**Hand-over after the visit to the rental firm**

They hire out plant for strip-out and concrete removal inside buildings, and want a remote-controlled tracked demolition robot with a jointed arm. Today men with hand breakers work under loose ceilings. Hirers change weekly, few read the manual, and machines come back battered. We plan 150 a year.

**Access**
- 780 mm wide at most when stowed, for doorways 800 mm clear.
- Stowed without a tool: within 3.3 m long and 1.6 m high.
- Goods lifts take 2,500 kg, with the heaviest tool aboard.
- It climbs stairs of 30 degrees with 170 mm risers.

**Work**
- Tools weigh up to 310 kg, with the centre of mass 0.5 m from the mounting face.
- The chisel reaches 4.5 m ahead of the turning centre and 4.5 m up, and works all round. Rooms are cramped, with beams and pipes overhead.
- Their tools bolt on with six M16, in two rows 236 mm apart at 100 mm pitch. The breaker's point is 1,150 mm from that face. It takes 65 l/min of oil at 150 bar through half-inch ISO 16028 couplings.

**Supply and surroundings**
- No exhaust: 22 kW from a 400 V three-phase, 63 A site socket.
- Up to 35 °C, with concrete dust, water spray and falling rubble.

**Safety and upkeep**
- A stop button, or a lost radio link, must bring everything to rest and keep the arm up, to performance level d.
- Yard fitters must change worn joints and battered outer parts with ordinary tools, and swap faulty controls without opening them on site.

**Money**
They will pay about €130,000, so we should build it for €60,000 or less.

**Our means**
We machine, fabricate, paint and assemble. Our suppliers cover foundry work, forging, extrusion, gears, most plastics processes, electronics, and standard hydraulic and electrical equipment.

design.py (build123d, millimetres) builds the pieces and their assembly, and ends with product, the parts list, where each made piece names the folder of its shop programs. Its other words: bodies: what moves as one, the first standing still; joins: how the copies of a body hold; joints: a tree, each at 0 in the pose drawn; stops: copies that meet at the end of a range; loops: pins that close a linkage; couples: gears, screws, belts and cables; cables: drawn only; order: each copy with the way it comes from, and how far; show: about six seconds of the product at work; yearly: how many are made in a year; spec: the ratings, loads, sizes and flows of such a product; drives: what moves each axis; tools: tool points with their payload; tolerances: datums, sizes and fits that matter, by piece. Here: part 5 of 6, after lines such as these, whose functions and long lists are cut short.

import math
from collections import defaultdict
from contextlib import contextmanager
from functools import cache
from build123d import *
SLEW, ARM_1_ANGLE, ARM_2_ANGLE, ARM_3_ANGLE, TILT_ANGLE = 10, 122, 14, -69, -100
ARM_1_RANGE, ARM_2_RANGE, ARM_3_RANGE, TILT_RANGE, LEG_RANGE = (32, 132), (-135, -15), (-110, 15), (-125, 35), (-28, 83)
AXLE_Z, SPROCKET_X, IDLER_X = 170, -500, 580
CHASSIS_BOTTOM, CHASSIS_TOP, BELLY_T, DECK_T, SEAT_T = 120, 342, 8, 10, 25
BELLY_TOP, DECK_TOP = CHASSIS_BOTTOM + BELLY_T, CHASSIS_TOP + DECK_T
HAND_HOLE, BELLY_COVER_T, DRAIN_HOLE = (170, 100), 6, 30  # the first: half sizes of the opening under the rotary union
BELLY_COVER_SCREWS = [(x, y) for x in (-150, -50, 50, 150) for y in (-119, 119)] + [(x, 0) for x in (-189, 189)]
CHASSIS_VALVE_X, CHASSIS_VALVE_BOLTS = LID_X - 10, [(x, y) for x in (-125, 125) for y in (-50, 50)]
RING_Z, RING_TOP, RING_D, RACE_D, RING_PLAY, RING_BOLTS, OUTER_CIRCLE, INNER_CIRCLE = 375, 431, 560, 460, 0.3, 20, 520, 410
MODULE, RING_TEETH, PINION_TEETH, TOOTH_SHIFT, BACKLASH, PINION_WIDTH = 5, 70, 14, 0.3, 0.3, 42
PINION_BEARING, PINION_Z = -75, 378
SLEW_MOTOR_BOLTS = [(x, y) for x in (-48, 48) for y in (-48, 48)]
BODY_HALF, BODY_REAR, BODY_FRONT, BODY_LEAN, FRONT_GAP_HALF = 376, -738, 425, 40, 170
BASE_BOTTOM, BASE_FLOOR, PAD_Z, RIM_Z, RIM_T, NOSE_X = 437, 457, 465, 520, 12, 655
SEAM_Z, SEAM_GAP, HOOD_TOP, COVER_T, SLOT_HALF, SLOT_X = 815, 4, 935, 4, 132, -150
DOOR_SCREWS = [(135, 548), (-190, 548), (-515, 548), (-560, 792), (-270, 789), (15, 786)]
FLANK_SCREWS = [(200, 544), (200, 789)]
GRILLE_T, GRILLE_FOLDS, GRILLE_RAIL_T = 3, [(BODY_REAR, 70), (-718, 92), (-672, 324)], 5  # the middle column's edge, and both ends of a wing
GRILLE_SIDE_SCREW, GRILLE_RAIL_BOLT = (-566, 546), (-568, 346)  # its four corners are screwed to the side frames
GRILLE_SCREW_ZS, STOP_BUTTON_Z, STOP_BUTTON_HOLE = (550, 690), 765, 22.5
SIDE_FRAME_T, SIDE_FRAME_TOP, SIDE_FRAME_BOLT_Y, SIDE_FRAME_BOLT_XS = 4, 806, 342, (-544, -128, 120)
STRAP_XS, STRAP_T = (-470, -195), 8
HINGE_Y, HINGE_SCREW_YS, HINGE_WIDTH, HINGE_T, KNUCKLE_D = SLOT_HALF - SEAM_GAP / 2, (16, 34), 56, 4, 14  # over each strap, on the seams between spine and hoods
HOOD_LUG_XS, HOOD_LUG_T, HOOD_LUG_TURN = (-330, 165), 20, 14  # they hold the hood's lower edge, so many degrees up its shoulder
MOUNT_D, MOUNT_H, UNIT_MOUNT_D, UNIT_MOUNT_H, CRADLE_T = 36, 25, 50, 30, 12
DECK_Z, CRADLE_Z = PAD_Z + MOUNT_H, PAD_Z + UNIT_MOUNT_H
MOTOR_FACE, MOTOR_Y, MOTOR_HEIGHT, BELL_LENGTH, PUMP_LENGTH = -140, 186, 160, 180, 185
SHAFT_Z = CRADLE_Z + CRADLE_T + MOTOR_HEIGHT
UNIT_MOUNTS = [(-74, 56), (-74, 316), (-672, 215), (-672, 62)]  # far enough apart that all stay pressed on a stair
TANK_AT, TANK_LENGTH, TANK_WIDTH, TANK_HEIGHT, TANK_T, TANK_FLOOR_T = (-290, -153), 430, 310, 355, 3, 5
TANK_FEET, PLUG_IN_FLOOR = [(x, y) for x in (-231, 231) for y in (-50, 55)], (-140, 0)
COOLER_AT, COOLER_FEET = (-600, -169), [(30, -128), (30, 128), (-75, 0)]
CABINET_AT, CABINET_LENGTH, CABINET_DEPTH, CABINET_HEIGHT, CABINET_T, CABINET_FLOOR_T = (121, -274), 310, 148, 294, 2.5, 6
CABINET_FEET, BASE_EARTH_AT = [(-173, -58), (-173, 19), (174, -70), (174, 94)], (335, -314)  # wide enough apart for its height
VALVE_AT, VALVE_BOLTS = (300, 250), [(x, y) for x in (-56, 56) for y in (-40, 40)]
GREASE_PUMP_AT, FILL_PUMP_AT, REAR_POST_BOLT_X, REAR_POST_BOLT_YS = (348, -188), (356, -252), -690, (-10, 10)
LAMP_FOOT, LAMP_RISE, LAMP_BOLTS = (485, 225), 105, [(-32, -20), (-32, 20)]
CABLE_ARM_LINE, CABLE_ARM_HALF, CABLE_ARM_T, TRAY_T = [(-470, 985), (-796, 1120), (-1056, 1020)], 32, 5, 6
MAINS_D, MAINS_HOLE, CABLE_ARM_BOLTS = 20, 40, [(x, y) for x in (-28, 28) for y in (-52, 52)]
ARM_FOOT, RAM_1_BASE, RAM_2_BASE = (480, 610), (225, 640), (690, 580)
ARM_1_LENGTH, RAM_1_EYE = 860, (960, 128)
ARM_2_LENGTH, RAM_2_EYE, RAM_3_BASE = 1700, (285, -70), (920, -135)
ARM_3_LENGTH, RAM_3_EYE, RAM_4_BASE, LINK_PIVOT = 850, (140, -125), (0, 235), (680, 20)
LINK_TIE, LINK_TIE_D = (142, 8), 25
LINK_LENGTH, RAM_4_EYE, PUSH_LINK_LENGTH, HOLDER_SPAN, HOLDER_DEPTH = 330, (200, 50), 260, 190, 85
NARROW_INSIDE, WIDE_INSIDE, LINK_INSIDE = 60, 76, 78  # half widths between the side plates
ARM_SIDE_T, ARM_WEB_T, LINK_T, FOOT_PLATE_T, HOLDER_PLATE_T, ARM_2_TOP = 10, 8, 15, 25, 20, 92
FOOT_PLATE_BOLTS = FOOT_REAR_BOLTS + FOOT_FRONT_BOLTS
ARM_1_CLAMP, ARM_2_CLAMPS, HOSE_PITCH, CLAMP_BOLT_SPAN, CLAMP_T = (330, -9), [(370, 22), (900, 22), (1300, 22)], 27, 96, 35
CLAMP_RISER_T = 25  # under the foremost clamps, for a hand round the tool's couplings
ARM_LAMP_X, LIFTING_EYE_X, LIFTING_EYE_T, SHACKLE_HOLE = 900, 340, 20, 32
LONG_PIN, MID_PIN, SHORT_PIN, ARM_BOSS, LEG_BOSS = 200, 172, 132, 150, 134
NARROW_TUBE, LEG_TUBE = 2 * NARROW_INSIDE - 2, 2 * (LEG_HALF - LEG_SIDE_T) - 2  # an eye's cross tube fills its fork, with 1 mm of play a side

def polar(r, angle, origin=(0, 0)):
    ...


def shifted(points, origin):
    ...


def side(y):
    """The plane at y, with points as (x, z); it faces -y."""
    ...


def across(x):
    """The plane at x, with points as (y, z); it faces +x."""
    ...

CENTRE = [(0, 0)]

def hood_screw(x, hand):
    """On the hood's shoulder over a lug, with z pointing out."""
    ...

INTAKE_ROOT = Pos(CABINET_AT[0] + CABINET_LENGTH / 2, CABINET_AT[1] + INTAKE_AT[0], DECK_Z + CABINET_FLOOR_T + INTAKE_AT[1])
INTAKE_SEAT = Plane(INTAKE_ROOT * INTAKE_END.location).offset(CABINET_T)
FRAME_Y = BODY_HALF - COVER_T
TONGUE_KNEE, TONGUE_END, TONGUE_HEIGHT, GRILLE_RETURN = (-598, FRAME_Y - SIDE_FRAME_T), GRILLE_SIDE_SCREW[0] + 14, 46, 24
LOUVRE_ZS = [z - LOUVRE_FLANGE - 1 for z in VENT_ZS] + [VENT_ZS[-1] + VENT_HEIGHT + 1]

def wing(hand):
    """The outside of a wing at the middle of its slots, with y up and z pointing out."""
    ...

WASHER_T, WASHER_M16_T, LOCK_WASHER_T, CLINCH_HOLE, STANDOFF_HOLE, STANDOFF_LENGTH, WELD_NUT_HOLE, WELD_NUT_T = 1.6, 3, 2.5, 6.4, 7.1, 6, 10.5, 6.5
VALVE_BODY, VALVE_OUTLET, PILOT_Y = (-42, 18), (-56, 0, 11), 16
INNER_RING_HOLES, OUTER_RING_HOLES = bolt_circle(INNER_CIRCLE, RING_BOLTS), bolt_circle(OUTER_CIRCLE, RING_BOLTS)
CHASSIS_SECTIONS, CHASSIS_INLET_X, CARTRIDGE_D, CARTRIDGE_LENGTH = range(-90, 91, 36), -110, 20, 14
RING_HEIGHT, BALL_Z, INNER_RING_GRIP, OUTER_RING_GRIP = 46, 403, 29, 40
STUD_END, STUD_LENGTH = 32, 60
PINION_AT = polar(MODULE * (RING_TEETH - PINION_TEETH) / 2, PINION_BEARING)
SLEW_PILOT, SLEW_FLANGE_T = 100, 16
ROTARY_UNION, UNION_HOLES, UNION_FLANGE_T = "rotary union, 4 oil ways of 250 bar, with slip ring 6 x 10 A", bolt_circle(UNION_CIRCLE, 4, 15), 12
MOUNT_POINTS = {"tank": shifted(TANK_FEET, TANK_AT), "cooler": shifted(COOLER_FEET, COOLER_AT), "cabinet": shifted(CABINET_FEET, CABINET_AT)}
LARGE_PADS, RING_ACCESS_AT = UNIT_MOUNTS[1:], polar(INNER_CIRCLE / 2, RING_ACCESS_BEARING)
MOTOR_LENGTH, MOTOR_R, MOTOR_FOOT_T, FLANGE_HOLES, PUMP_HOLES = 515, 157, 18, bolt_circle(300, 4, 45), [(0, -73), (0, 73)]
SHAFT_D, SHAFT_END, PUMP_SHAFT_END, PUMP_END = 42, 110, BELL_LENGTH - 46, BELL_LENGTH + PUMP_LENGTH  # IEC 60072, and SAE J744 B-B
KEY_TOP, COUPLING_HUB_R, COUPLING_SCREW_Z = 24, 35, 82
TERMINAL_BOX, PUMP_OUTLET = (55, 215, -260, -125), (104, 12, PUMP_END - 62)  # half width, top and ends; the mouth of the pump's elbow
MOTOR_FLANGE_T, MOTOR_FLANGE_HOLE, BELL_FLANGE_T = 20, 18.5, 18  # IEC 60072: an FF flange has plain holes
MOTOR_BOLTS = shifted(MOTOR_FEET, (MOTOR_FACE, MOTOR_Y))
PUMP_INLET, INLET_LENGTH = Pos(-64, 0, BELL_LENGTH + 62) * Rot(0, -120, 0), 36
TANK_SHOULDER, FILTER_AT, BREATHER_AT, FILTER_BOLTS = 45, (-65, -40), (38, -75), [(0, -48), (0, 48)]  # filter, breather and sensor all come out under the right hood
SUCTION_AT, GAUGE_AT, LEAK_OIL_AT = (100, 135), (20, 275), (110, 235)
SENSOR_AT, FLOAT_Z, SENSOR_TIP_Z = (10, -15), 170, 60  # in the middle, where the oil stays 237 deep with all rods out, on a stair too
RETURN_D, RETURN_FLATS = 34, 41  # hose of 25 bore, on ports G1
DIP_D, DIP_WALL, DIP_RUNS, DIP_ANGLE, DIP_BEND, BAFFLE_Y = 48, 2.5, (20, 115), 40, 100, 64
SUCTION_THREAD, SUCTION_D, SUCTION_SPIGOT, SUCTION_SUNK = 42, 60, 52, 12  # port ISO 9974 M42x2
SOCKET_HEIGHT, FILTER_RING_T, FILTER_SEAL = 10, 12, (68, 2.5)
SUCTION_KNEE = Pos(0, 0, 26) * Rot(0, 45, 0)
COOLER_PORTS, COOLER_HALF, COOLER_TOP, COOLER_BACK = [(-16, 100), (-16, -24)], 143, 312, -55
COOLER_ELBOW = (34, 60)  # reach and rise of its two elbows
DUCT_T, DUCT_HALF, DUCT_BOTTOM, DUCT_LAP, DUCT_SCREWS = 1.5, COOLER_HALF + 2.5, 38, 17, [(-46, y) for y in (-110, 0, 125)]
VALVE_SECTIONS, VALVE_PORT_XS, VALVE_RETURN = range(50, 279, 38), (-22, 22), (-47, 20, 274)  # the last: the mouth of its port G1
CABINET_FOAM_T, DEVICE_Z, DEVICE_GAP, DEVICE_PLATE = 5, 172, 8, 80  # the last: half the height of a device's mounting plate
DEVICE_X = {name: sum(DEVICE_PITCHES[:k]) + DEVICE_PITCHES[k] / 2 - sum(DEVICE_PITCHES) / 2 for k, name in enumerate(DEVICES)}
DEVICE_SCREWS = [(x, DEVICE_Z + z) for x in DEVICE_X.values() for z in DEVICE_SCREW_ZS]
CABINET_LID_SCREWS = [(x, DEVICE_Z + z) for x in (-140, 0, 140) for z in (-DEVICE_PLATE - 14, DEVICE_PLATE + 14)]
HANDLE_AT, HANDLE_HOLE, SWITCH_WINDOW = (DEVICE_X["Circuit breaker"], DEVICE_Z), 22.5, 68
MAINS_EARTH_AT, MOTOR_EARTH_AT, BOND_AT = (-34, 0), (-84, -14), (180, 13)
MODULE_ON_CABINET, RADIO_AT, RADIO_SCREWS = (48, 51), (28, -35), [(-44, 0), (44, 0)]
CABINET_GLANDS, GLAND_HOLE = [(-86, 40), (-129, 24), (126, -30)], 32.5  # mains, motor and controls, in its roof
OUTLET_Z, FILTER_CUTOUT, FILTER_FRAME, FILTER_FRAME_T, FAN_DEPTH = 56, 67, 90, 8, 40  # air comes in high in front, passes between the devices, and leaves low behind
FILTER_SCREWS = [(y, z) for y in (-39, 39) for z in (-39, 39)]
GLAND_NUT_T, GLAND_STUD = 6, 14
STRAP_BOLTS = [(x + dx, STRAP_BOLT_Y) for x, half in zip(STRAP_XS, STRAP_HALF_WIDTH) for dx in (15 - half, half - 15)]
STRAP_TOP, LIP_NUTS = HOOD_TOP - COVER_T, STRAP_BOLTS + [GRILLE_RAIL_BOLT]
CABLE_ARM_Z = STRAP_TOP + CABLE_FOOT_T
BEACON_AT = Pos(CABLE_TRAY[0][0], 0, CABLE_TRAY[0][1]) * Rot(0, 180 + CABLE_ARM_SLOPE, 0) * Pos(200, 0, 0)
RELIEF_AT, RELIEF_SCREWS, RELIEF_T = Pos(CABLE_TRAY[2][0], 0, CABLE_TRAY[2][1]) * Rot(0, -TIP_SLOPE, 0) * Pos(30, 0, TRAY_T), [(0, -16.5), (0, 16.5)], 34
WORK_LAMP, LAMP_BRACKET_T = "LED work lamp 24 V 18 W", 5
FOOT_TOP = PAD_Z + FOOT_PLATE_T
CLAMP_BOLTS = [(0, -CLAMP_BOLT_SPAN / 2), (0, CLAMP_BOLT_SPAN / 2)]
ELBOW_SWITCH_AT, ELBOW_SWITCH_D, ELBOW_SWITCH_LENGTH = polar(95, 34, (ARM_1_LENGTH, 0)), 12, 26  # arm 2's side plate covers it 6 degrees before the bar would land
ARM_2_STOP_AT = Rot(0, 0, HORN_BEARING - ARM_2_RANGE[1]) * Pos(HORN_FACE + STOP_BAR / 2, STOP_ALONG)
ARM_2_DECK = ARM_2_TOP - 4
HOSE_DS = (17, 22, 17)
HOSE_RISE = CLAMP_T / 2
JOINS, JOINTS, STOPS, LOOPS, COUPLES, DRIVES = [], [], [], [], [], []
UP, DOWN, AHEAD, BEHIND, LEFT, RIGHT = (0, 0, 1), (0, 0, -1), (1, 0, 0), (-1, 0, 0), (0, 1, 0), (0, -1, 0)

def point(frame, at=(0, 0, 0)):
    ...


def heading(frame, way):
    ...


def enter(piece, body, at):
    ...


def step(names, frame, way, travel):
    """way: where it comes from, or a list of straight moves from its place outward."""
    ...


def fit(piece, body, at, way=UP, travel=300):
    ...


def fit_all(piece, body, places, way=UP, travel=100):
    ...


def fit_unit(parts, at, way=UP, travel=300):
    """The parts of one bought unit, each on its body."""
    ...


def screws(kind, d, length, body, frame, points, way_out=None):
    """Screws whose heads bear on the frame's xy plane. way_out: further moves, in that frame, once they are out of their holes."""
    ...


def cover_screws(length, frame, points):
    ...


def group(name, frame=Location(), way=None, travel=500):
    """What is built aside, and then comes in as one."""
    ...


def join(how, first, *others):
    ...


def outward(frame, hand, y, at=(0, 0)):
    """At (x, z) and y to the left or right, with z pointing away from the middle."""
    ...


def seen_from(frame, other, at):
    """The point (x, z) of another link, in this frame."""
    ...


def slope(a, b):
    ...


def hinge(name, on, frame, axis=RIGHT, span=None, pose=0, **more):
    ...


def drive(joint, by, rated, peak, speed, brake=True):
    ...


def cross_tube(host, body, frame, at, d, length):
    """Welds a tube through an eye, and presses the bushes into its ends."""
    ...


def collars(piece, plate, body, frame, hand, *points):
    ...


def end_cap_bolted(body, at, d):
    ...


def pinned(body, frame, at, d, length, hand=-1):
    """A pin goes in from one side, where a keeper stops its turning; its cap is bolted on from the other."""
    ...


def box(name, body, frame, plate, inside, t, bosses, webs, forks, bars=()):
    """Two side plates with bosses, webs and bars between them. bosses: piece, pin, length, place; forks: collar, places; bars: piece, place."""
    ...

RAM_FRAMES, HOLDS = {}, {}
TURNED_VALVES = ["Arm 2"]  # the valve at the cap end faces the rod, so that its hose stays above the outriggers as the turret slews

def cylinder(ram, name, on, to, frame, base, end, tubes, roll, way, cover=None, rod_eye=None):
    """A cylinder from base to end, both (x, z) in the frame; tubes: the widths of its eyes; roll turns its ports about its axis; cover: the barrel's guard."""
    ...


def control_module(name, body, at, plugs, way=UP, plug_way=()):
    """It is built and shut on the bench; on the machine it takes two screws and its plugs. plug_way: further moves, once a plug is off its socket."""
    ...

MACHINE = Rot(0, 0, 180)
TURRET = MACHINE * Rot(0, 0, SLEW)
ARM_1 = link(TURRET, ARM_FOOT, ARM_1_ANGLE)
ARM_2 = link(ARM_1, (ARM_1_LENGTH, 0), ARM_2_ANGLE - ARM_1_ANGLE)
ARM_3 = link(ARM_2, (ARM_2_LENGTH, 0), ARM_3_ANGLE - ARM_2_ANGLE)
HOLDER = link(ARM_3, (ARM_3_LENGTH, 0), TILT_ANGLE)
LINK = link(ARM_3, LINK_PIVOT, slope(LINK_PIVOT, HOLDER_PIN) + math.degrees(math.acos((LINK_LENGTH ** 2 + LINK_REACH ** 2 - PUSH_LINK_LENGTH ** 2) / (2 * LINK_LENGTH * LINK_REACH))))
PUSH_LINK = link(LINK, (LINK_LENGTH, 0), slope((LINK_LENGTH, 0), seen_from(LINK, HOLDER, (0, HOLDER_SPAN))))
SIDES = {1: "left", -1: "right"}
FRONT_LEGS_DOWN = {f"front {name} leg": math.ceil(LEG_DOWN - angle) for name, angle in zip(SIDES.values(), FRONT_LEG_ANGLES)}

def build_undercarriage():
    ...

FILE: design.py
def build_slew():
    inner, _ = rings = enter("Inner ring", "chassis", MACHINE), enter("Outer ring", "slew", TURRET)
    step(list(rings), MACHINE, UP, 900)
    screws("Cap screw", 16, 50, "chassis", MACHINE * Pos(0, 0, RING_Z + INNER_RING_GRIP), INNER_RING_HOLES)
    with group("base plate", TURRET, UP, 900):
        base = fit("Base plate", "slew", TURRET)
        fit_all("Ring stud", "slew", [TURRET * Pos(*p, RING_TOP) for p in OUTER_RING_HOLES], DOWN)
    join("press", base, fit("Access plug", "slew", TURRET * Pos(*RING_ACCESS_AT, PAD_Z), travel=20))
    for hand in SIDES:
        seats = [TURRET * Pos(x, y, RING_TOP - OUTER_RING_GRIP) * Rot(180, 0, SLEW) for x, y in OUTER_RING_HOLES if hand * polar(1, slope((0, 0), (x, y)) + SLEW)[1] > 0]
        for piece, below in (("Washer M16", 0), ("Nut M16", WASHER_M16_T)):
            fit_all(piece, "slew", [at * Pos(0, 0, below) for at in seats], [(0, 0, STUD_LENGTH - OUTER_RING_GRIP - below + 1), (0, -hand * 500, 0)])
    motor_at, shaft_at = TURRET * Pos(*PINION_AT, PAD_Z), TURRET * Pos(*PINION_AT, PINION_Z) * Rot(0, 0, PINION_BEARING)
    with group("slew drive"):
        unit = [enter("Slew motor", "slew", motor_at), enter("Slew shaft", "pinion", shaft_at)]
        step(unit, motor_at, UP, 300)
        gear = fit("Pinion", "pinion", shaft_at, DOWN, 80)
        end_cap_bolted("pinion", shaft_at * Rot(180, 0, 0), 40)
    screws("Cap screw", 12, 35, "slew", motor_at * Pos(0, 0, SLEW_FLANGE_T), SLEW_MOTOR_BOLTS)
    step([enter("Union housing", "slew", TURRET), enter("Union spindle", "chassis", MACHINE)], TURRET, UP, 500)
    screws("Cap screw", 8, 25, "slew", TURRET * Pos(0, 0, PAD_Z + UNION_FLANGE_T), UNION_HOLES)
    belly = MACHINE * Pos(0, 0, CHASSIS_BOTTOM) * Rot(180, 0, 0)
    fit("Belly cover", "chassis", belly, travel=40)
    screws("Button screw", 8, 14, "chassis", belly * Pos(0, 0, BELLY_COVER_T), BELLY_COVER_SCREWS)
    hinge("slew", "chassis", TURRET * Pos(0, 0, BALL_Z), UP, after=FRONT_LEGS_DOWN)
    hinge("pinion", "slew", shaft_at, UP)
    COUPLES.append({"follows": "pinion", "drive": "slew", "ratio": -RING_TEETH / PINION_TEETH, "between": [gear, inner]})
    drive("slew", unit, 3500, 4000, 36)


def build_arm_foot():
    with group("arm foot"):
        base = fit("Foot base", "slew", TURRET * Pos(0, 0, PAD_Z))
        rib = fit("Foot rib", "slew", TURRET * across(335).location, LEFT)
        join("weld", base, rib)
        for hand, y in ((1, WIDE_INSIDE + LINK_T), (-1, -WIDE_INSIDE)):
            cheek = fit("Foot cheek", "slew", TURRET * side(y).location, LEFT)
            join("weld", cheek, base, rib)
            collars("Fork collar 50", cheek, "slew", TURRET, hand, ARM_FOOT, RAM_1_BASE, RAM_2_BASE)
    screws("Cap screw", 16, 50, "slew", TURRET * Pos(0, 0, FOOT_TOP), FOOT_PLATE_BOLTS)
    for name, base, frame, end, tube, roll in (("arm 1", RAM_1_BASE, ARM_1, RAM_1_EYE, NARROW_TUBE, 180), ("arm 2", RAM_2_BASE, ARM_2, RAM_2_EYE, ARM_BOSS, 90)):
        cylinder(name.title(), name, "slew", name, TURRET, base, seen_from(TURRET, frame, end), (ARM_BOSS, tube), roll, UP)
        pinned("slew", TURRET, base, 50, LONG_PIN)


def on_mounts(what, t, length, kind="Bolt"):
    screws(kind, 10, length, "slew", TURRET * Pos(0, 0, DECK_Z + t), MOUNT_POINTS[what])


SHAFT_LINE = TURRET * Pos(MOTOR_FACE, MOTOR_Y, SHAFT_Z) * across(0).location

def build_power_unit():
    at = SHAFT_LINE
    fit_all("Rubber mount", "slew", [TURRET * Pos(*p, PAD_Z) for p in MOUNT_POINTS["tank"] + MOUNT_POINTS["cooler"]])
    fit_all("Cabinet mount", "slew", [TURRET * Pos(*p, PAD_Z) for p in MOUNT_POINTS["cabinet"]])
    fit_all("Unit mount", "slew", [TURRET * Pos(*p, PAD_Z) for p in UNIT_MOUNTS])
    for hand, name in SIDES.items():
        with group(f"{name} side frame", TURRET, UP, 400):
            sheet = fit(f"{name.title()} side frame", "slew", TURRET)
            for nuts in ([outward(TURRET, hand, FRAME_Y - SIDE_FRAME_T, p) for p in DOOR_SCREWS + FLANK_SCREWS], [TURRET * Pos(x, hand * y, SIDE_FRAME_TOP - SIDE_FRAME_T) for x, y in LIP_NUTS]):
                join("weld", sheet, *fit_all("Weld nut M8", "slew", [at * Rot(180, 0, 0) for at in nuts], travel=10))
            join("weld", sheet, *fit_all("Hood lug", "slew", [TURRET * Pos(x, 0) * Rot(0, 0, 90 - 90 * hand) for x in HOOD_LUG_XS], travel=20))
        screws("Cap screw", 8, 20, "slew", TURRET * Pos(0, 0, PAD_Z + SIDE_FRAME_T), [(x, hand * SIDE_FRAME_BOLT_Y) for x in SIDE_FRAME_BOLT_XS], [(0, 0, 400)])
    with group("power unit", TURRET, [(0, 0, 10), (0, -36, 0), (0, 0, 600)]):
        motor = fit_unit([("Motor", "slew"), ("Motor rotor", "pump shaft")], at)
        fit("Coupling", "pump shaft", at)
        fit("Set screw M8x12", "pump shaft", at * across(KEY_TOP + 12).location * Pos(0, COUPLING_SCREW_Z), travel=20)
        fit("Bell housing", "slew", at)
        fit_all("Washer M16", "slew", [at * Pos(*p, BELL_FLANGE_T) for p in FLANGE_HOLES])
        screws("Bolt", 16, 65, "slew", at * Pos(0, 0, BELL_FLANGE_T + WASHER_M16_T), FLANGE_HOLES)
        for x, y in FLANGE_HOLES:
            for piece, behind in (("Washer M16", 0), ("Nut M16", WASHER_M16_T)):
                fit(piece, "slew", at * Pos(x, y, -MOTOR_FLANGE_T - behind) * Rot(180, 0, 0), [(0, 0, 25 - behind), (x, -y, 0)])
        fit("Motor cradle", "slew", TURRET * Pos(0, 0, CRADLE_Z), DOWN, 100)
        screws("Bolt", 12, 45, "slew", TURRET * Pos(0, 0, CRADLE_Z) * Rot(180, 0, 0), [(x, -y) for x, y in MOTOR_BOLTS])
        for x, y in MOTOR_BOLTS:
            fit("Nut M12", "slew", TURRET * Pos(x, y, CRADLE_Z + CRADLE_T + MOTOR_FOOT_T), [(0, 0, 18), (0, math.copysign(80, y - MOTOR_Y), 0)])
    screws("Cap screw", 10, 25, "slew", TURRET * Pos(0, 0, CRADLE_Z + CRADLE_T), UNIT_MOUNTS)
    hinge("pump shaft", "slew", at, UP)
    drive("pump shaft", motor, 143, 350, 8790, False)


TANK = TURRET * Pos(*TANK_AT, DECK_Z + TANK_FLOOR_T)
TANK_FACE = TANK * across(TANK_LENGTH / 2 - 4).location
SUCTION_PORT = TANK_FACE * Pos(*SUCTION_AT) * Rot(0, 0, 30)  # the elbow is locked pointing up toward the pump


def build_tank():
    top = TANK * Pos(0, 0, TANK_HEIGHT)
    bottom = TANK * Pos(*PLUG_IN_FLOOR, -TANK_FLOOR_T) * Rot(180, 0, 0)
    fittings = {"Suction elbow": SUCTION_PORT, "Level gauge": TANK_FACE * Pos(*GAUGE_AT), "Leak oil tee": TANK_FACE * Pos(*LEAK_OIL_AT), "Breather": top * Pos(*BREATHER_AT),
                "Oil sensor": top * Pos(*SENSOR_AT), "Drain plug": bottom}
    with group("tank", TURRET):
        with group("tank weldment"):
            shell = fit("Tank shell", "slew", TANK)
            rear, front = fit("Tank rear", "slew", TANK * across(4 - TANK_LENGTH / 2).location, DOWN), fit("Tank front", "slew", TANK_FACE * Pos(0, 0, -TANK_T))
            join("weld", shell, rear, front, fit("Filter flange", "slew", top * Pos(*FILTER_AT)))
            inlet = fit("Suction socket", "slew", SUCTION_PORT, travel=40)
            join("weld", inlet, front, fit("Dip pipe", "slew", TANK * Pos(TANK_LENGTH / 2 - 4 - SUCTION_SUNK, *SUCTION_AT), DOWN, 200))
            with group("tank floor", TANK, DOWN, 300):
                floor = fit("Tank floor", "slew", TANK * Pos(0, 0, -TANK_FLOOR_T))
                join("weld", floor, fit("Tank baffle", "slew", TANK * side(BAFFLE_Y).location, LEFT))
            join("weld", floor, shell, rear, front)
            for wall, at in zip((front, front, shell, shell, floor), list(fittings.values())[1:]):
                join("weld", wall, fit("Tank socket", "slew", at, travel=40))
        for piece, at in fittings.items():
            fit(piece, "slew", at * Pos(0, 0, SOCKET_HEIGHT), travel=TANK_HEIGHT if piece == "Oil sensor" else 40)
        fit("Filter ring", "slew", top * Pos(*FILTER_AT, FILTER_RING_T + 1), travel=20)
        fit("Return filter", "slew", top * Pos(*FILTER_AT, FILTER_RING_T))
        screws("Cap screw", 8, 20, "slew", top * Pos(*FILTER_AT, FILTER_RING_T + 10), FILTER_BOLTS)
    on_mounts("tank", TANK_FLOOR_T, 16)
    cooler = TURRET * Pos(*COOLER_AT, DECK_Z)
    fit("Oil cooler", "slew", cooler, travel=500)
    on_mounts("cooler", 5, 16)
    with group("cooler duct", cooler):
        join("weld", fit("Cooler duct", "slew", cooler), fit("Duct floor", "slew", cooler, DOWN, 60))
    screws("Button screw", 6, 10, "slew", cooler * Pos(0, 0, COOLER_TOP + DUCT_T), DUCT_SCREWS)


CABINET = TURRET * Pos(*CABINET_AT, DECK_Z + CABINET_FLOOR_T)
CABINET_TOP = CABINET * Pos(0, 0, CABINET_HEIGHT + CABINET_FLOOR_T)


def build_cabinet():
    wall, door = CABINET * side(CABINET_DEPTH / 2 - CABINET_T).location, CABINET * side(-CABINET_DEPTH / 2).location
    lid_at = door * Pos(0, 0, STANDOFF_LENGTH - CABINET_T)
    intake, outlet = vents = TURRET * INTAKE_SEAT.location, CABINET * Pos(-CABINET_LENGTH / 2, 0, OUTLET_Z) * Rot(0, -90, 0)
    nuts = lambda at: fit_all("Clinch nut M5", "slew", [at * Pos(*p, -CABINET_T) * Rot(180, 0, 0) for p in FILTER_SCREWS], travel=10)
    fit("Fill pump", "slew", TURRET * Pos(*FILL_PUMP_AT, PAD_Z))
    fit("Earth stud", "slew", TURRET * Pos(*BASE_EARTH_AT, PAD_Z) * Rot(0, 0, 180))
    with group("cabinet", TURRET, [(0, 5, 0), (0, 0, 500)]):
        shell = fit("Cabinet shell", "slew", CABINET)
        join("press", shell, *fit_all("Clinch nut M5", "slew", [wall * Pos(*p, -CABINET_T) * Rot(180, 0, 0) for p in DEVICE_SCREWS], travel=10))
        join("press", shell, *nuts(outlet))
        duct = fit("Intake duct", "slew", TURRET * INTAKE_ROOT, AHEAD)
        with group("fan plate", intake, UP, 50):
            fan_plate = fit("Fan plate", "slew", intake * Pos(0, 0, -CABINET_T))
            join("press", fan_plate, *nuts(intake))
        join("weld", duct, shell, fan_plate)
        with group("cabinet front", door, UP, 50):
            front = fit("Cabinet front", "slew", door * Pos(0, 0, -CABINET_T))
            join("press", front, *fit_all("Standoff M5", "slew", [door * Pos(*p, -CABINET_T) for p in CABINET_LID_SCREWS], DOWN, 10))
        plates = fit("Cabinet floor", "slew", CABINET * Pos(0, 0, -CABINET_FLOOR_T), DOWN), fit("Cabinet roof", "slew", CABINET * Pos(0, 0, CABINET_HEIGHT))
        join("weld", shell, front, *plates)
        join("weld", front, *plates)
        for piece, at in zip(("Cable gland", "Cable gland", "Control gland"), CABINET_GLANDS):
            fit(piece, "slew", CABINET_TOP * Pos(*at), travel=30)
            fit("Gland nut", "slew", CABINET * Pos(*at, CABINET_HEIGHT - GLAND_NUT_T), [(0, 0, -70), (-at[0], 0, 0), (0, -200, 0)])
        for at in (MAINS_EARTH_AT, MOTOR_EARTH_AT):
            fit("Earth stud", "slew", CABINET * Pos(*at, CABINET_HEIGHT) * Rot(180, 0, 0), [(0, 0, 70), (0, 200, 0)])
        for piece, at in zip(("Filter fan", "Outlet filter"), vents):
            fit(piece, "slew", at, travel=60)
            screws("Button screw", 5, 16, "slew", at * Pos(0, 0, FILTER_FRAME_T), FILTER_SCREWS)
        join("glue", fan_plate, fit("Intake seal", "slew", intake, travel=30))
        fit("Earth stud", "slew", CABINET * Pos(*BOND_AT) * Rot(0, 0, 135), [(0, 0, 20), (*polar(150, -135), 0)])
        for piece, x in DEVICE_X.items():
            fit(piece, "slew", wall * Pos(x, DEVICE_Z), travel=200)
        screws("Cap screw", 5, 10, "slew", wall * Pos(0, 0, 5), DEVICE_SCREWS)
    on_mounts("cabinet", CABINET_FLOOR_T, 20, "Cap screw")
    with group("cabinet lid", door, UP, 100):
        join("glue", fit("Cabinet lid", "slew", lid_at), fit("Cabinet gasket", "slew", lid_at * Pos(0, 0, -CABINET_FOAM_T), DOWN, 20))
        fit("Switch handle", "slew", lid_at * Pos(*HANDLE_AT, CABINET_T), travel=40)
        fit("Button nut", "slew", lid_at * Pos(*HANDLE_AT, -6), DOWN, 40)
    screws("Button screw", 5, 8, "slew", lid_at * Pos(0, 0, CABINET_T), CABINET_LID_SCREWS)
    control_module("turret module", "slew", CABINET_TOP * Pos(*MODULE_ON_CABINET), ["Angled plug"] * 4)
    fit("Radio module", "slew", CABINET_TOP * Pos(*RADIO_AT))
    screws("Button screw", 6, 10, "slew", CABINET_TOP * Pos(*RADIO_AT, 4), RADIO_SCREWS)


def build_pumps():
    fit_unit([("Pump", "slew"), ("Pump shaft", "pump shaft")], SHAFT_LINE, [(0, 0, 55), (0, 500, 0)])
    screws("Cap screw", 12, 30, "slew", SHAFT_LINE * Pos(0, 0, BELL_LENGTH + 14), PUMP_HOLES, [(110, 0, 0), (0, 400, 0)])
    fit("Arm valve", "slew", TURRET * Pos(*VALVE_AT, PAD_Z), travel=500)
    screws("Cap screw", 10, 30, "slew", TURRET * Pos(*VALVE_AT, PAD_Z + 12), VALVE_BOLTS)
    fit("Grease pump", "slew", TURRET * Pos(*GREASE_PUMP_AT, PAD_Z))


LAMPS = []


def work_lamp(body, at):
    lamp = at * Pos(0, 0, LAMP_RISE) * across(0).location
    fit("Lamp bracket", body, at)
    screws("Bolt", 8, 14 if body == "arm 2" else 20, body, at * Pos(0, 0, LAMP_BRACKET_T), LAMP_BOLTS)
    fit_unit([("Work lamp", body), ("Lamp lens", body)], lamp, travel=100)
    screws("Bolt", 8, 16, body, lamp * Pos(0, 0, -LAMP_BRACKET_T) * Rot(180, 0, 0), CENTRE)
    LAMPS.append(lamp)


def hose_clamps(body, frame, y, points, riser=0):
    """Gives the foremost clamp of each side."""
    foremost = {}
    for hand in SIDES:
        if riser:
            fit_all("Clamp riser", body, [outward(frame, hand, y, at) for at in points])
        foremost[hand] = fit_all("Hose clamp", body, [outward(frame, hand, y + riser, at) for at in points])[-1]
        screws("Bolt", 8, CLAMP_T + riser + ARM_SIDE_T, body, outward(frame, hand, y + riser + CLAMP_T), [p for x, z in points for p in shifted(CLAMP_BOLTS, (x, -hand * z))])
    return foremost


ELBOW_SWITCH = outward(ARM_1, 1, -NARROW_INSIDE, ELBOW_SWITCH_AT)


def build_arm():
    with group("arm 1", ARM_1, [(1200, 0, -70)]):
        box("arm 1 weldment", "arm 1", ARM_1, "Arm 1 side", NARROW_INSIDE, ARM_SIDE_T, [("Arm boss 50", 50, ARM_BOSS, (x, 0)) for x in (0, ARM_1_LENGTH)], ["Arm 1 front", "Arm 1 back"], [("Mid collar 50", RAM_1_EYE)])
        fit("Elbow switch", "arm 1", ELBOW_SWITCH, [(0, 0, 14), (0, 120, 0)])
    pinned("slew", TURRET, ARM_FOOT, 50, LONG_PIN)
    pinned("arm 1", ARM_1, RAM_1_EYE, 50, MID_PIN)
    hose_clamps("arm 1", ARM_1, NARROW_INSIDE + ARM_SIDE_T, [ARM_1_CLAMP])

    with group("arm 2", ARM_2):
        box("arm 2 weldment", "arm 2", ARM_2, "Arm 2 side", WIDE_INSIDE, ARM_SIDE_T, [], ["Arm 2 top", "Arm 2 bottom"],
            [("Fork collar 50", (0, 0), RAM_2_EYE, (ARM_2_LENGTH, 0)), ("Fork collar 40", RAM_3_BASE)], [("Arm 2 stop", ARM_2 * side(0).location * ARM_2_STOP_AT)])
        join("weld", "Arm 2 top-1", "Arm 2 bottom-1")
        join("weld", fit("Lifting eye", "arm 2", ARM_2 * Pos(LIFTING_EYE_X, 0, ARM_2_DECK) * across(0).location, LEFT), "Arm 2 top-1", "Arm 2 side-1", "Arm 2 side-2")
        cylinder("Arm 3", "arm 3", "arm 2", "arm 3", ARM_2, RAM_3_BASE, seen_from(ARM_2, ARM_3, RAM_3_EYE), (ARM_BOSS, NARROW_TUBE), 45, DOWN)
        pinned("arm 2", ARM_2, RAM_3_BASE, 40, LONG_PIN)
        hose_clamps("arm 2", ARM_2, WIDE_INSIDE + ARM_SIDE_T, ARM_2_CLAMPS[:-1])
        for hand, clamp in hose_clamps("arm 2", ARM_2, WIDE_INSIDE + ARM_SIDE_T, ARM_2_CLAMPS[-1:], CLAMP_RISER_T).items():
            x, z = ARM_2_CLAMPS[-1]
            mouth = ARM_2 * Pos(x + 24, hand * (WIDE_INSIDE + ARM_SIDE_T + CLAMP_RISER_T + HOSE_RISE), z) * Rot(0, 90, 0)
            if hand == -1:
                join("clamp", clamp, fit("Grease coupling", "arm 2", mouth * Pos(HOSE_PITCH, 0, 0), travel=80))
            join("clamp", clamp, fit("Tool coupling", "arm 2", mouth, travel=80))
        work_lamp("arm 2", ARM_2 * Pos(ARM_LAMP_X, 0, ARM_2_DECK))
    pinned("arm 2", ARM_2, (0, 0), 50, LONG_PIN)
    pinned("arm 2", ARM_2, RAM_2_EYE, 50, LONG_PIN)

    with group("arm 3", ARM_2, AHEAD):
        box("arm 3 weldment", "arm 3", ARM_3, "Arm 3 side", NARROW_INSIDE, ARM_SIDE_T, [("Arm boss 50", 50, ARM_BOSS, (0, 0)), ("Arm boss 40", 40, ARM_BOSS, LINK_PIVOT), ("Arm boss 40", 40, ARM_BOSS, (ARM_3_LENGTH, 0))],
            ["Arm 3 back", "Arm 3 belly"], [("Mid collar 40", RAM_3_EYE, RAM_4_BASE)])
    pinned("arm 2", ARM_2, (ARM_2_LENGTH, 0), 50, LONG_PIN)
    pinned("arm 3", ARM_3, RAM_3_EYE, 40, MID_PIN)
    with group("tilt link", LINK, AHEAD):
        tie = fit("Link tie", "tilt link", outward(LINK, 1, 0, LINK_TIE))
        for hand, y in ((1, LINK_INSIDE + LINK_T), (-1, -LINK_INSIDE)):
            plate = fit("Tilt link", "tilt link", LINK * side(y).location, (0, 0, -hand))
            join("weld", plate, tie)
            collars("Fork collar 40", plate, "tilt link", LINK, hand, (0, 0), RAM_4_EYE, (LINK_LENGTH, 0))
    pinned("tilt link", LINK, (0, 0), 40, LONG_PIN)
    cylinder("Tilt", "tilt", "arm 3", "tilt link", ARM_3, RAM_4_BASE, seen_from(ARM_3, LINK, RAM_4_EYE), (NARROW_TUBE, ARM_BOSS), 180, UP, "Tilt guard", "Guard eye")
    pinned("arm 3", ARM_3, RAM_4_BASE, 40, MID_PIN)
    pinned("tilt link", LINK, RAM_4_EYE, 40, LONG_PIN)

    with group("tool holder", HOLDER, AHEAD):
        plate = fit("Holder plate", "tool tilt", HOLDER * across(HOLDER_DEPTH).location)
        for hand, y in ((1, LINK_INSIDE + LINK_T), (-1, -LINK_INSIDE)):
            ear = fit("Holder side", "tool tilt", HOLDER * side(y).location, BEHIND)
            join("weld", plate, ear)
            collars("Fork collar 40", ear, "tool tilt", HOLDER, hand, (0, 0), (0, HOLDER_SPAN))
    pinned("tool tilt", HOLDER, (0, 0), 40, LONG_PIN)
    with group("push link", PUSH_LINK):
        bar = fit("Push link", "push link", PUSH_LINK * Rot(90, 0, 0))
        for x in (0, PUSH_LINK_LENGTH):
            cross_tube(bar, "push link", PUSH_LINK, (x, 0), 40, ARM_BOSS)
    pinned("tool tilt", HOLDER, (0, HOLDER_SPAN), 40, LONG_PIN)
    pinned("tilt link", LINK, (LINK_LENGTH, 0), 40, LONG_PIN)

    hinge("arm 1", "slew", ARM_1, span=ARM_1_RANGE, pose=ARM_1_ANGLE, holds_by=HOLDS["arm 1"], after={**FRONT_LEGS_DOWN, "slew": -SLEW, "arm 2": 73, "arm 3": 60})
    # Arm 2's cylinder stands on the turret. Its closed length ends the folding with arm 1 right back, and sooner as arm 1 goes down.
    # The elbow switch ends the rise wherever arm 1 is, 2 degrees before the bar would land on the horn; these meet only if it fails.
    hinge("arm 2", "arm 1", ARM_2, span=ARM_2_RANGE, pose=ARM_2_ANGLE - ARM_1_ANGLE, holds_by=HOLDS["arm 2"], after={"arm 1": ARM_1_RANGE[1] - ARM_1_ANGLE})
    STOPS.append({"joint": "arm 2", "at": ARM_2_RANGE[1] - ARM_2_ANGLE + ARM_1_ANGLE, "between": ["Arm 2 stop-1", "Arm 1 side-1"]})
    hinge("arm 3", "arm 2", ARM_3, span=ARM_3_RANGE, pose=ARM_3_ANGLE - ARM_2_ANGLE, holds_by=HOLDS["arm 3"])
    hinge("tool tilt", "arm 3", HOLDER, span=TILT_RANGE, pose=TILT_ANGLE, holds_by=HOLDS["tilt"])
    hinge("tilt link", "arm 3", LINK)
    hinge("push link", "tilt link", PUSH_LINK)
    LOOPS.append({"between": ["push link", "tool tilt"], "at": point(HOLDER, (0, 0, HOLDER_SPAN)), "axis": heading(HOLDER, RIGHT)})


PLUG_AT = (CABLE_ARM_LINE[-1][0] - 75, 0, CABLE_ARM_LINE[-1][1] - 130)


def build_covers():
    body, frame = "slew", TURRET
    for hand in SIDES:
        work_lamp(body, frame * Pos(LAMP_FOOT[0], hand * LAMP_FOOT[1], PAD_Z))
    fit("Rear post", body, frame)
    screws("Cap screw", 8, 20, body, frame * Pos(0, 0, PAD_Z + STRAP_T), [(REAR_POST_BOLT_X, y) for y in REAR_POST_BOLT_YS])
    for piece, x in zip(("Rear strap", "Front strap"), STRAP_XS):
        fit(piece, body, frame * Pos(x, 0), travel=200)
    screws("Cap screw", 8, 18, body, frame * Pos(0, 0, SIDE_FRAME_TOP + STRAP_T), [(x, hand * y) for x, y in STRAP_BOLTS for hand in SIDES])
    fit("Mains grommet", body, frame * Pos(STRAP_XS[0], 0, STRAP_TOP), travel=30)
    tail = frame * Pos(BODY_REAR, 0) * Rot(0, -90, 0)
    with group("grille", frame, [(-30, 0, 0), (0, 0, 500)]):
        sheet = fit("Grille", body, frame)
        join("weld", sheet, fit("Grille rail", body, frame * Pos(0, 0, SIDE_FRAME_TOP)))
        for hand in SIDES:
            join("weld", sheet, *fit_all("Louvre", body, [frame * wing(hand).location * Pos(0, z) for z in LOUVRE_ZS], travel=20))
            join("weld", sheet, fit("Weld nut M8", body, outward(frame, hand, TONGUE_KNEE[1] - GRILLE_T, GRILLE_SIDE_SCREW) * Rot(180, 0, 0), travel=10))
        fit("Stop button", body, tail * Pos(STOP_BUTTON_Z, 0), travel=80)
        fit("Button nut", body, tail * Pos(STOP_BUTTON_Z, 0, -GRILLE_T - 6), DOWN, 60)
    cover_screws(14, tail, [(z, 0) for z in GRILLE_SCREW_ZS])
    screws("Button screw", 8, 16, body, frame * Pos(0, 0, SIDE_FRAME_TOP + GRILLE_RAIL_T), [(GRILLE_RAIL_BOLT[0], hand * GRILLE_RAIL_BOLT[1]) for hand in SIDES])
    fit("Hood spine", body, frame, [(0, 0, 130), (-400, 0, 0)])
    for hand, name in SIDES.items():
        fit(f"{name.title()} flank", body, frame, (0, hand, 0))
        for length, points in ((16, FLANK_SCREWS), (20, [GRILLE_SIDE_SCREW])):
            cover_screws(length, outward(frame, hand, BODY_HALF), [(x, -hand * z) for x, z in points])
        fit(f"{name.title()} door", body, frame, (0, hand, 0))
        cover_screws(20, outward(frame, hand, BODY_HALF + COVER_T), [(x, -hand * z) for x, z in DOOR_SCREWS])
        hinges = [frame * Pos(x, hand * HINGE_Y, HOOD_TOP) * Rot(0, 0, 90 - 90 * hand) for x in STRAP_XS]
        with group(f"{name} hood", frame, [(0, 0, 130), (0, hand * 300, 0)]):
            fit(f"{name.title()} hood", body, frame)
            for at in hinges:
                fit_unit([("Hinge base", body), ("Hinge leaf", body)], at, travel=30)
                screws("Button screw", 6, 16, body, at * Pos(0, 0, HINGE_T), [(0, y) for y in HINGE_SCREW_YS])
                for piece, below in (("Washer M6", COVER_T), ("Nut M6", COVER_T + WASHER_T)):
                    fit_all(piece, body, [at * Pos(0, y, -below) * Rot(180, 0, 0) for y in HINGE_SCREW_YS], travel=12)
        for at in hinges:
            screws("Button screw", 6, 16, body, at * Pos(0, 0, HINGE_T), [(0, -y) for y in HINGE_SCREW_YS])
    for hand in SIDES:
        cover_screws(16, frame * hood_screw(0, hand).location, [(x, 0) for x in HOOD_LUG_XS])
    with group("cable arm", frame):
        foot = fit("Cable arm foot", body, frame * Pos(STRAP_XS[0], 0, STRAP_TOP))
        right = fit("Cable arm side", body, frame * side(CABLE_ARM_T - CABLE_ARM_HALF).location, LEFT)
        tray = fit("Cable arm tray", body, frame, LEFT)
        left = fit("Cable arm side", body, frame * side(CABLE_ARM_HALF).location, DOWN)
        for plate in (right, left):
            join("weld", plate, foot, tray)
        join("weld", tray, fit("Weld nut M8", body, frame * BEACON_AT * Pos(0, 0, -TRAY_T) * Rot(180, 0, 0), travel=60))
        fit("Beacon", body, frame * BEACON_AT, travel=30)
        fit("Strain relief", body, frame * RELIEF_AT, travel=60)
        screws("Cap screw", 6, 40, body, frame * RELIEF_AT * Pos(0, 0, RELIEF_T), RELIEF_SCREWS)
    screws("Cap screw", 8, 18, body, frame * Pos(STRAP_XS[0], 0, CABLE_ARM_Z), CABLE_ARM_BOLTS)
    fit("Mains plug", "plug", frame * Pos(*PLUG_AT), BEHIND)
    JOINTS.append({"name": "plug", "type": "ball", "on": body, "moves": "plug", "at": point(frame, PLUG_AT), "axis": UP, "slack": True})


# Screws in metal and the cylinders' glands go in with thread locker.
build_undercarriage()
build_slew()
build_power_unit()
build_tank()
build_arm_foot()
build_cabinet()
build_pumps()
build_arm()
build_covers()

# ---------------------------------------------------------------- Hoses and cables
# Oil, 75 l/min at up to 250 bar: tank, pump, arm valve, and back through cooler and filter. The arm valve feeds the four arm cylinders,
#   the slew motor and the tool, and through the rotary union the chassis valve: travel motors, outriggers and track tensioners.
#   Each motor and cylinder has both its hoses on one spool. Without current the unloading valve lets the pump's oil run back to the tank.
#   The union's four ways are pressure, return, load signal and leak oil. The load signal runs from the chassis valve over the arm valve to the pump.
#   The return, of 25 bore, carries 75 l/min at 2.5 m/s. The tensioners get 40 bar from the reducing valve, and each is emptied by its release valve.
#   Leak oil of the pump and the travel motors goes straight to the tank. The fill pump feeds the return; its suction hose is put on only to fill.
#   Brakes open by the pressure in their motor's hoses; each holding valve is opened by a pilot pipe from its fellow.
# 400 V, 44 A: plug, 4 x 10 mm2 cable, circuit breaker, contactor, soft starter, 4 x 10 mm2 cable with a pair for the thermistor, motor.
#   Both cables run under the hood, which the mains cable leaves for the cable arm. Their earths each have a stud in the cabinet, which stands on rubber and is bonded to the base plate.
#   The cabinet's fan draws outside air through the right flank; the cabinet's 85 W warm it by 10 K.
# 24 V, 20 A: power supply behind the breaker, safety relay, then with the CAN bus to the turret module, and over the slip ring to the chassis module.
#   Each pole crosses the slip ring on two of its 10 A ways, and a module's socket on three of its 8 A poles.
#   The radio and the cabinet's fan, 0.3 A, are fed ahead of the relay's contacts.
#   In each of the relay's two channels a contact of the stop button lies in series with one of the radio, which opens on the console's stop or a lost link.
#   The relay then opens the contactor and cuts the 24 V of both modules: the unloading valve opens, the spools centre and the brakes close.
#   The soft starter is on the CAN bus too, and starts only on the console's command: releasing a stop starts nothing.
#   The console is carried by the operator
#   Turret module, 14 A: 12 coils of 0.8 A, six at a time, the unloading valve and the pressure sensor (valve harness); fan 4.6 A; grease pump 0.8 A;
#     lamps and beacon 2.5 A; oil sensor; filter switch; elbow switch; and with the coils off, the fill pump 2.5 A. Chassis module, 5 A: 12 coils, six at a time.
#   When the elbow switch opens, or its lead breaks, the module ramps arm 2's rise and arm 1's fall to nothing within 4 degrees; the way back stays free.
#   On the board coils, fan, lamps, pumps and logic each have a fuse; the coils have a second switch in their plus, and each spool a shunt.
#   Both modules are the same, and are changed shut, by their plugs; in the chassis two sockets are capped. A lead with several cores is drawn as one cable

CABLES = []
SWAGED_END, PRESSURE_LOOP = 65, 80  # the pressure hose leaves the pump straight, and takes up the power unit's sway in a half turn of this radius


def fixed(body, frame, at, way):
    """A place that holds a hose's direction: a port, a clamp or a gland."""
    return [[body, point(frame, at), heading(frame, way)]]


def via(body, frame, *points, hand=1):
    return [[body, point(frame, (x, hand * y, z)), None] for x, y, z in points]


def cable(d, stations, finish="black rubber"):
    at = [Vector(*station[1]) for station in stations]
    ways = [(b - a).normalized() / math.sqrt((b - a).length) for a, b in zip(at, at[1:])]
    through = [[body, p, way or [round(v, 4) for v in (ways[k - 1] + ways[k]).normalized()]] for k, (body, p, way) in enumerate(stations)]
    CABLES.append({"d": d, "finish": finish, "through": through})


def on_turret(at, way):
    return fixed("slew", TURRET, at, way)


def on_chassis(at, way):
    return fixed("chassis", MACHINE, at, way)


def valve_port(section, k):
    return on_turret((VALVE_AT[0] + VALVE_PORT_XS[k], VALVE_AT[1] - 64, PAD_Z + VALVE_SECTIONS[section]), RIGHT)


def chassis_port(section, hand, k):
    """Of a pair of spools, the first serves the left side and the second the right. Port 0 lies on that side, port 1 across."""
    return on_chassis((CHASSIS_VALVE_X + CHASSIS_SECTIONS[section + (hand < 0)], hand * (25, -25)[k], BELLY_TOP + 111), UP)


def ram_port(name, k):
    """The outlet of the holding valve at the cap end, or at the rod end."""
    body, _, ports = RAM_FRAMES[name]
    return fixed(body, ports[k], VALVE_OUTLET, AHEAD)


def clamped(body, frame, y, at, k):
    return [fixed(body, frame, (at[0] + x, y, at[1] + (k - 1) * HOSE_PITCH), AHEAD)[0] for x in (-26, 26)]


def on_pump(at, way):
    return fixed("slew", SHAFT_LINE, at, way)


def lay_power_hoses():
    valve_x = VALVE_AT[0] - 42
    cooler_in, cooler_out = ((x + COOLER_ELBOW[0], y, DECK_Z + COOLER_TOP + COOLER_ELBOW[1]) for x, y in shifted(COOLER_PORTS, COOLER_AT))
    cable(44, fixed("slew", SUCTION_PORT * Pos(0, 0, SOCKET_HEIGHT) * SUCTION_KNEE, (0, 0, 22), UP) + fixed("slew", SHAFT_LINE * PUMP_INLET, (0, 0, INLET_LENGTH), DOWN))
    x, y, z = PUMP_OUTLET
    loop = [on_pump((x, *polar(PRESSURE_LOOP, -turn, (y - PRESSURE_LOOP, z - SWAGED_END))), (0, *polar(1, -90 - turn)))[0] for turn in range(0, 181, 30)]
    cable(24, on_pump(PUMP_OUTLET, DOWN) + loop + on_turret((valve_x, VALVE_AT[1] + 32, SHAFT_Z + y - 2 * PRESSURE_LOOP), AHEAD))
    cable(RETURN_D, fixed("slew", TURRET * Pos(*VALVE_AT, PAD_Z), VALVE_RETURN, BEHIND) + via("slew", TURRET, (126, 253, 764), (9, 207, 826), (-101, 134, 877), (-218, 56, 898), (-367, -25, 888), (-486, -61, 871))
          + on_turret(cooler_in, BEHIND))
    cable(RETURN_D, on_turret(cooler_out, AHEAD) + via("slew", TURRET, (-487, -193, 876)) + fixed("slew", TANK, (FILTER_AT[0] - 56, FILTER_AT[1], TANK_HEIGHT + FILTER_RING_T + 23), AHEAD))
    cable(14, valve_port(5, 0) + via("slew", TURRET, (229, 105, 722), (105, 85, 756), (38, 61, 756), (-39, 6, 747), (-56, -66, 815), (-21, -114, 818)) + on_turret((PINION_AT[0] - 18, PINION_AT[1], PAD_Z + 289), DOWN))
    cable(14, valve_port(5, 1) + via("slew", TURRET, (264, 99, 751), (106, 109, 748), (51, 52, 739), (-20, -2, 730), (-38, -70, 801), (22, -124, 810)) + on_turret((PINION_AT[0] + 18, PINION_AT[1], PAD_Z + 289), DOWN))
    cable(17, on_turret((valve_x, 225, PAD_Z + VALVE_SECTIONS[0]), BEHIND) + via("slew", TURRET, (78, 180, 510)) + on_turret((0, 43, 505), RIGHT))
    cable(17, on_turret((valve_x, 255, PAD_Z + VALVE_SECTIONS[1]), BEHIND) + via("slew", TURRET, (70, 190, 540)) + on_turret((0, 43, 532), RIGHT))


def union_port(angle, z, way=1):
    return on_turret((*polar(43, angle), z), (*polar(way, angle), 0))


SPINDLE_PORT_TURN = 35  # so many degrees to either side, for a spanner on each nut from the hand hole


def spindle_port(angle, z, way=1):
    return on_chassis((*polar(40, angle), z), (*polar(way, angle), 0))


def lay_signal_and_leak_hoses():
    valve_x, tee = VALVE_AT[0] - 42, TANK_FACE * Pos(*LEAK_OIL_AT, SOCKET_HEIGHT)
    cable(8, on_pump((29, 92, PUMP_END - 70), LEFT) + via("slew", TURRET, (169, 216, 822), (216, 219, 850), (263, 224, 825)) + on_turret((valve_x + 20, VALVE_AT[1] - 24, PAD_Z + 300), DOWN))
    cable(8, union_port(45, 520) + via("slew", TURRET, (76, 110, 548), (140, 210, 580)) + on_turret((valve_x, 240, PAD_Z + VALVE_SECTIONS[2]), AHEAD))
    cable(8, spindle_port(0, 280) + on_chassis((CHASSIS_VALVE_X + CHASSIS_INLET_X, 0, 207), AHEAD))
    cable(14, on_pump((-10, 52, BELL_LENGTH + 65), LEFT) + via("slew", TURRET, (30, 194, 872), (-36, 137, 829), (31, 33, 715), (17, -17, 713)) + fixed("slew", tee, (0, 0, 28), DOWN))
    cable(11, union_port(150, 520) + via("slew", TURRET, (-76, 47, 551), (-61, 39, 647), (-54, 21, 705)) + fixed("slew", tee, (18, 0, 18), BEHIND))
    for hand in SIDES:
        cable(11, on_chassis((SPROCKET_X + 44, hand * 112, AXLE_Z + 8), AHEAD) + via("chassis", MACHINE, (-263, 106, 210), (-120, 70, 248), hand=hand) + spindle_port(180 - hand * SPINDLE_PORT_TURN, 260, -1))
    cable(11, on_turret((*polar(24, 135, FILL_PUMP_AT), PAD_Z + 70), (-1, 1, 0)) + via("slew", TURRET, (270, -182, 538), (140, -156, 540), (88, -88, 526)) + union_port(-45, 520, -1))
    for name, (body, _, (cap_end, rod_end)) in RAM_FRAMES.items():
        start = (rod_end.inverse() * cap_end).position.X + (-VALVE_BODY[0] if name.title() in TURNED_VALVES else VALVE_BODY[1])
        for y in (-PILOT_Y, PILOT_Y):
            stations = [(start, 5), (start + 42, -11), (VALVE_BODY[0] - 42, -11), (VALVE_BODY[0], 5)]
            cable(4, [fixed(body, rod_end, (x, y, z), AHEAD)[0] for x, z in stations], "zinc steel")


KNEE_CENTRE, KNEE_R, KNEE_PITCH = (745, -20), 145, 23  # the bow of the middle hose round arm 1's knee


def round_the_knee(off, out, hand):
    """From the clamp on arm 1 to the first on arm 2: so far outside the middle hose's bow, and so much further from the arm's side."""
    bow = [(x, y + out, z) for y, turn in ((122, 110), (132, 65), (136, 22)) for x, z in [polar(KNEE_R + off, turn, KNEE_CENTRE)]]
    return via("arm 1", ARM_1, (470, 92 + out, 16 + 1.1 * off), *bow, hand=hand) + via("arm 2", ARM_2, (70, 136 + out, 42 + off), (210, 120 + out, 32 + off), hand=hand)


def lay_grease_line():
    y = -WIDE_INSIDE - ARM_SIDE_T - HOSE_RISE
    x, z = ARM_2_CLAMPS[2]
    cable(6, on_turret((GREASE_PUMP_AT[0], GREASE_PUMP_AT[1] + 33, PAD_Z + 160), LEFT) + via("slew", TURRET, (370, -113, 626), (498, -132, 663))
          + via("arm 1", ARM_1, (175, -137, -45), (330, -111, -8)) + round_the_knee(12, 16, -1) + via("arm 2", ARM_2, (370, -132, 21), (700, -111, -4))
          + clamped("arm 2", ARM_2, y, ARM_2_CLAMPS[1], 0) + fixed("arm 2", ARM_2, (x - 24, y - CLAMP_RISER_T, z - HOSE_PITCH), AHEAD))


def lay_arm_hoses():
    ram_1, ram_2, ram_3, ram_4 = (RAM_FRAMES[name][:2] for name in ("arm 1", "arm 2", "arm 3", "tilt"))
    cable(17, valve_port(0, 0) + via("slew", TURRET, (278, 120, 528), (245, -8, 503), (220, -27, 517)) + ram_port("arm 1", 0))
    cable(17, valve_port(0, 1) + via("slew", TURRET, (294, 97, 532), (250, -24, 516), (193, -53, 551)) + via(*ram_1, (64, -54, 141), (340, -13, 85)) + ram_port("arm 1", 1))
    cable(17, valve_port(4, 0) + via("slew", TURRET, (343, 105, 649), (518, 217, 660)) + via(*ram_2, (256, 253, -48), (262, 171, -77)) + ram_port("arm 2", 0))
    cable(17, valve_port(4, 1) + via("slew", TURRET, (375, 115, 662), (516, 175, 647), (639, 278, 670)) + via(*ram_2, (186, 215, -100), (346, 95, -84), (434, 75, -39)) + ram_port("arm 2", 1))
    to_foot = {1: [valve_port(1, 1) + via("slew", TURRET, (356, 123, 543), (502, 120, 531)), valve_port(2, 1) + via("slew", TURRET, (339, 138, 588), (535, 105, 575)), valve_port(3, 1) + via("slew", TURRET, (352, 119, 608), (555, 180, 621))],
               -1: [valve_port(1, 0) + via("slew", TURRET, (257, 88, 546), (266, -78, 530), (365, -140, 517), (480, -145, 530)), valve_port(2, 0) + via("slew", TURRET, (275, 79, 556), (285, -62, 526), (343, -112, 541), (484, -122, 537)),
                    valve_port(3, 0) + via("slew", TURRET, (314, 30, 511), (301, -84, 552), (332, -134, 566), (470, -145, 580))]}
    for hand in SIDES:
        y_1, y_2 = hand * (NARROW_INSIDE + ARM_SIDE_T + HOSE_RISE), hand * (WIDE_INSIDE + ARM_SIDE_T + HOSE_RISE)
        rises = [via("arm 1", ARM_1, (79, 142, -119), hand=hand), via("arm 1", ARM_1, (-25, 111, -100), hand=hand), via("arm 1", ARM_1, (48, 188, -128), hand=hand)]
        arm_3, tool, tilt = (start + rises[k] + clamped("arm 1", ARM_1, y_1, ARM_1_CLAMP, k) + round_the_knee((k - 1) * KNEE_PITCH, 0, hand) + clamped("arm 2", ARM_2, y_2, ARM_2_CLAMPS[0], k) for k, start in enumerate(to_foot[hand]))
        x, z = ARM_2_CLAMPS[2]
        cable(HOSE_DS[1], tool + clamped("arm 2", ARM_2, y_2, ARM_2_CLAMPS[1], 1) + fixed("arm 2", ARM_2, (x - 24, y_2 + hand * CLAMP_RISER_T, z), AHEAD))
        tilt += clamped("arm 2", ARM_2, y_2, ARM_2_CLAMPS[1], 2) + clamped("arm 2", ARM_2, y_2 + hand * CLAMP_RISER_T, ARM_2_CLAMPS[2], 2) + via("arm 2", ARM_2, (1450, 130, 64), hand=hand) + via("arm 3", ARM_3, (-62, 112, 110), hand=hand)
        if hand == 1:
            cable(HOSE_DS[0], arm_3 + via("arm 2", ARM_2, (652, 153, -65), (798, 81, -162)) + ram_port("arm 3", 0))
            cable(HOSE_DS[2], tilt + via("arm 3", ARM_3, (-70, 70, 215), (-50, 24, 282)) + ram_port("tilt", 0))
        else:
            cable(HOSE_DS[0], arm_3 + via("arm 2", ARM_2, (661, -125, -100), (774, -98, -179)) + via(*ram_3, (58, -1, -113), (252, 45, -68)) + ram_port("arm 3", 1))
            cable(HOSE_DS[2], tilt + via("arm 3", ARM_3, (-70, -84, 215), (-42, -50, 286)) + via(*ram_4, (70, -33, 68), (190, -21, 72)) + ram_port("tilt", 1))
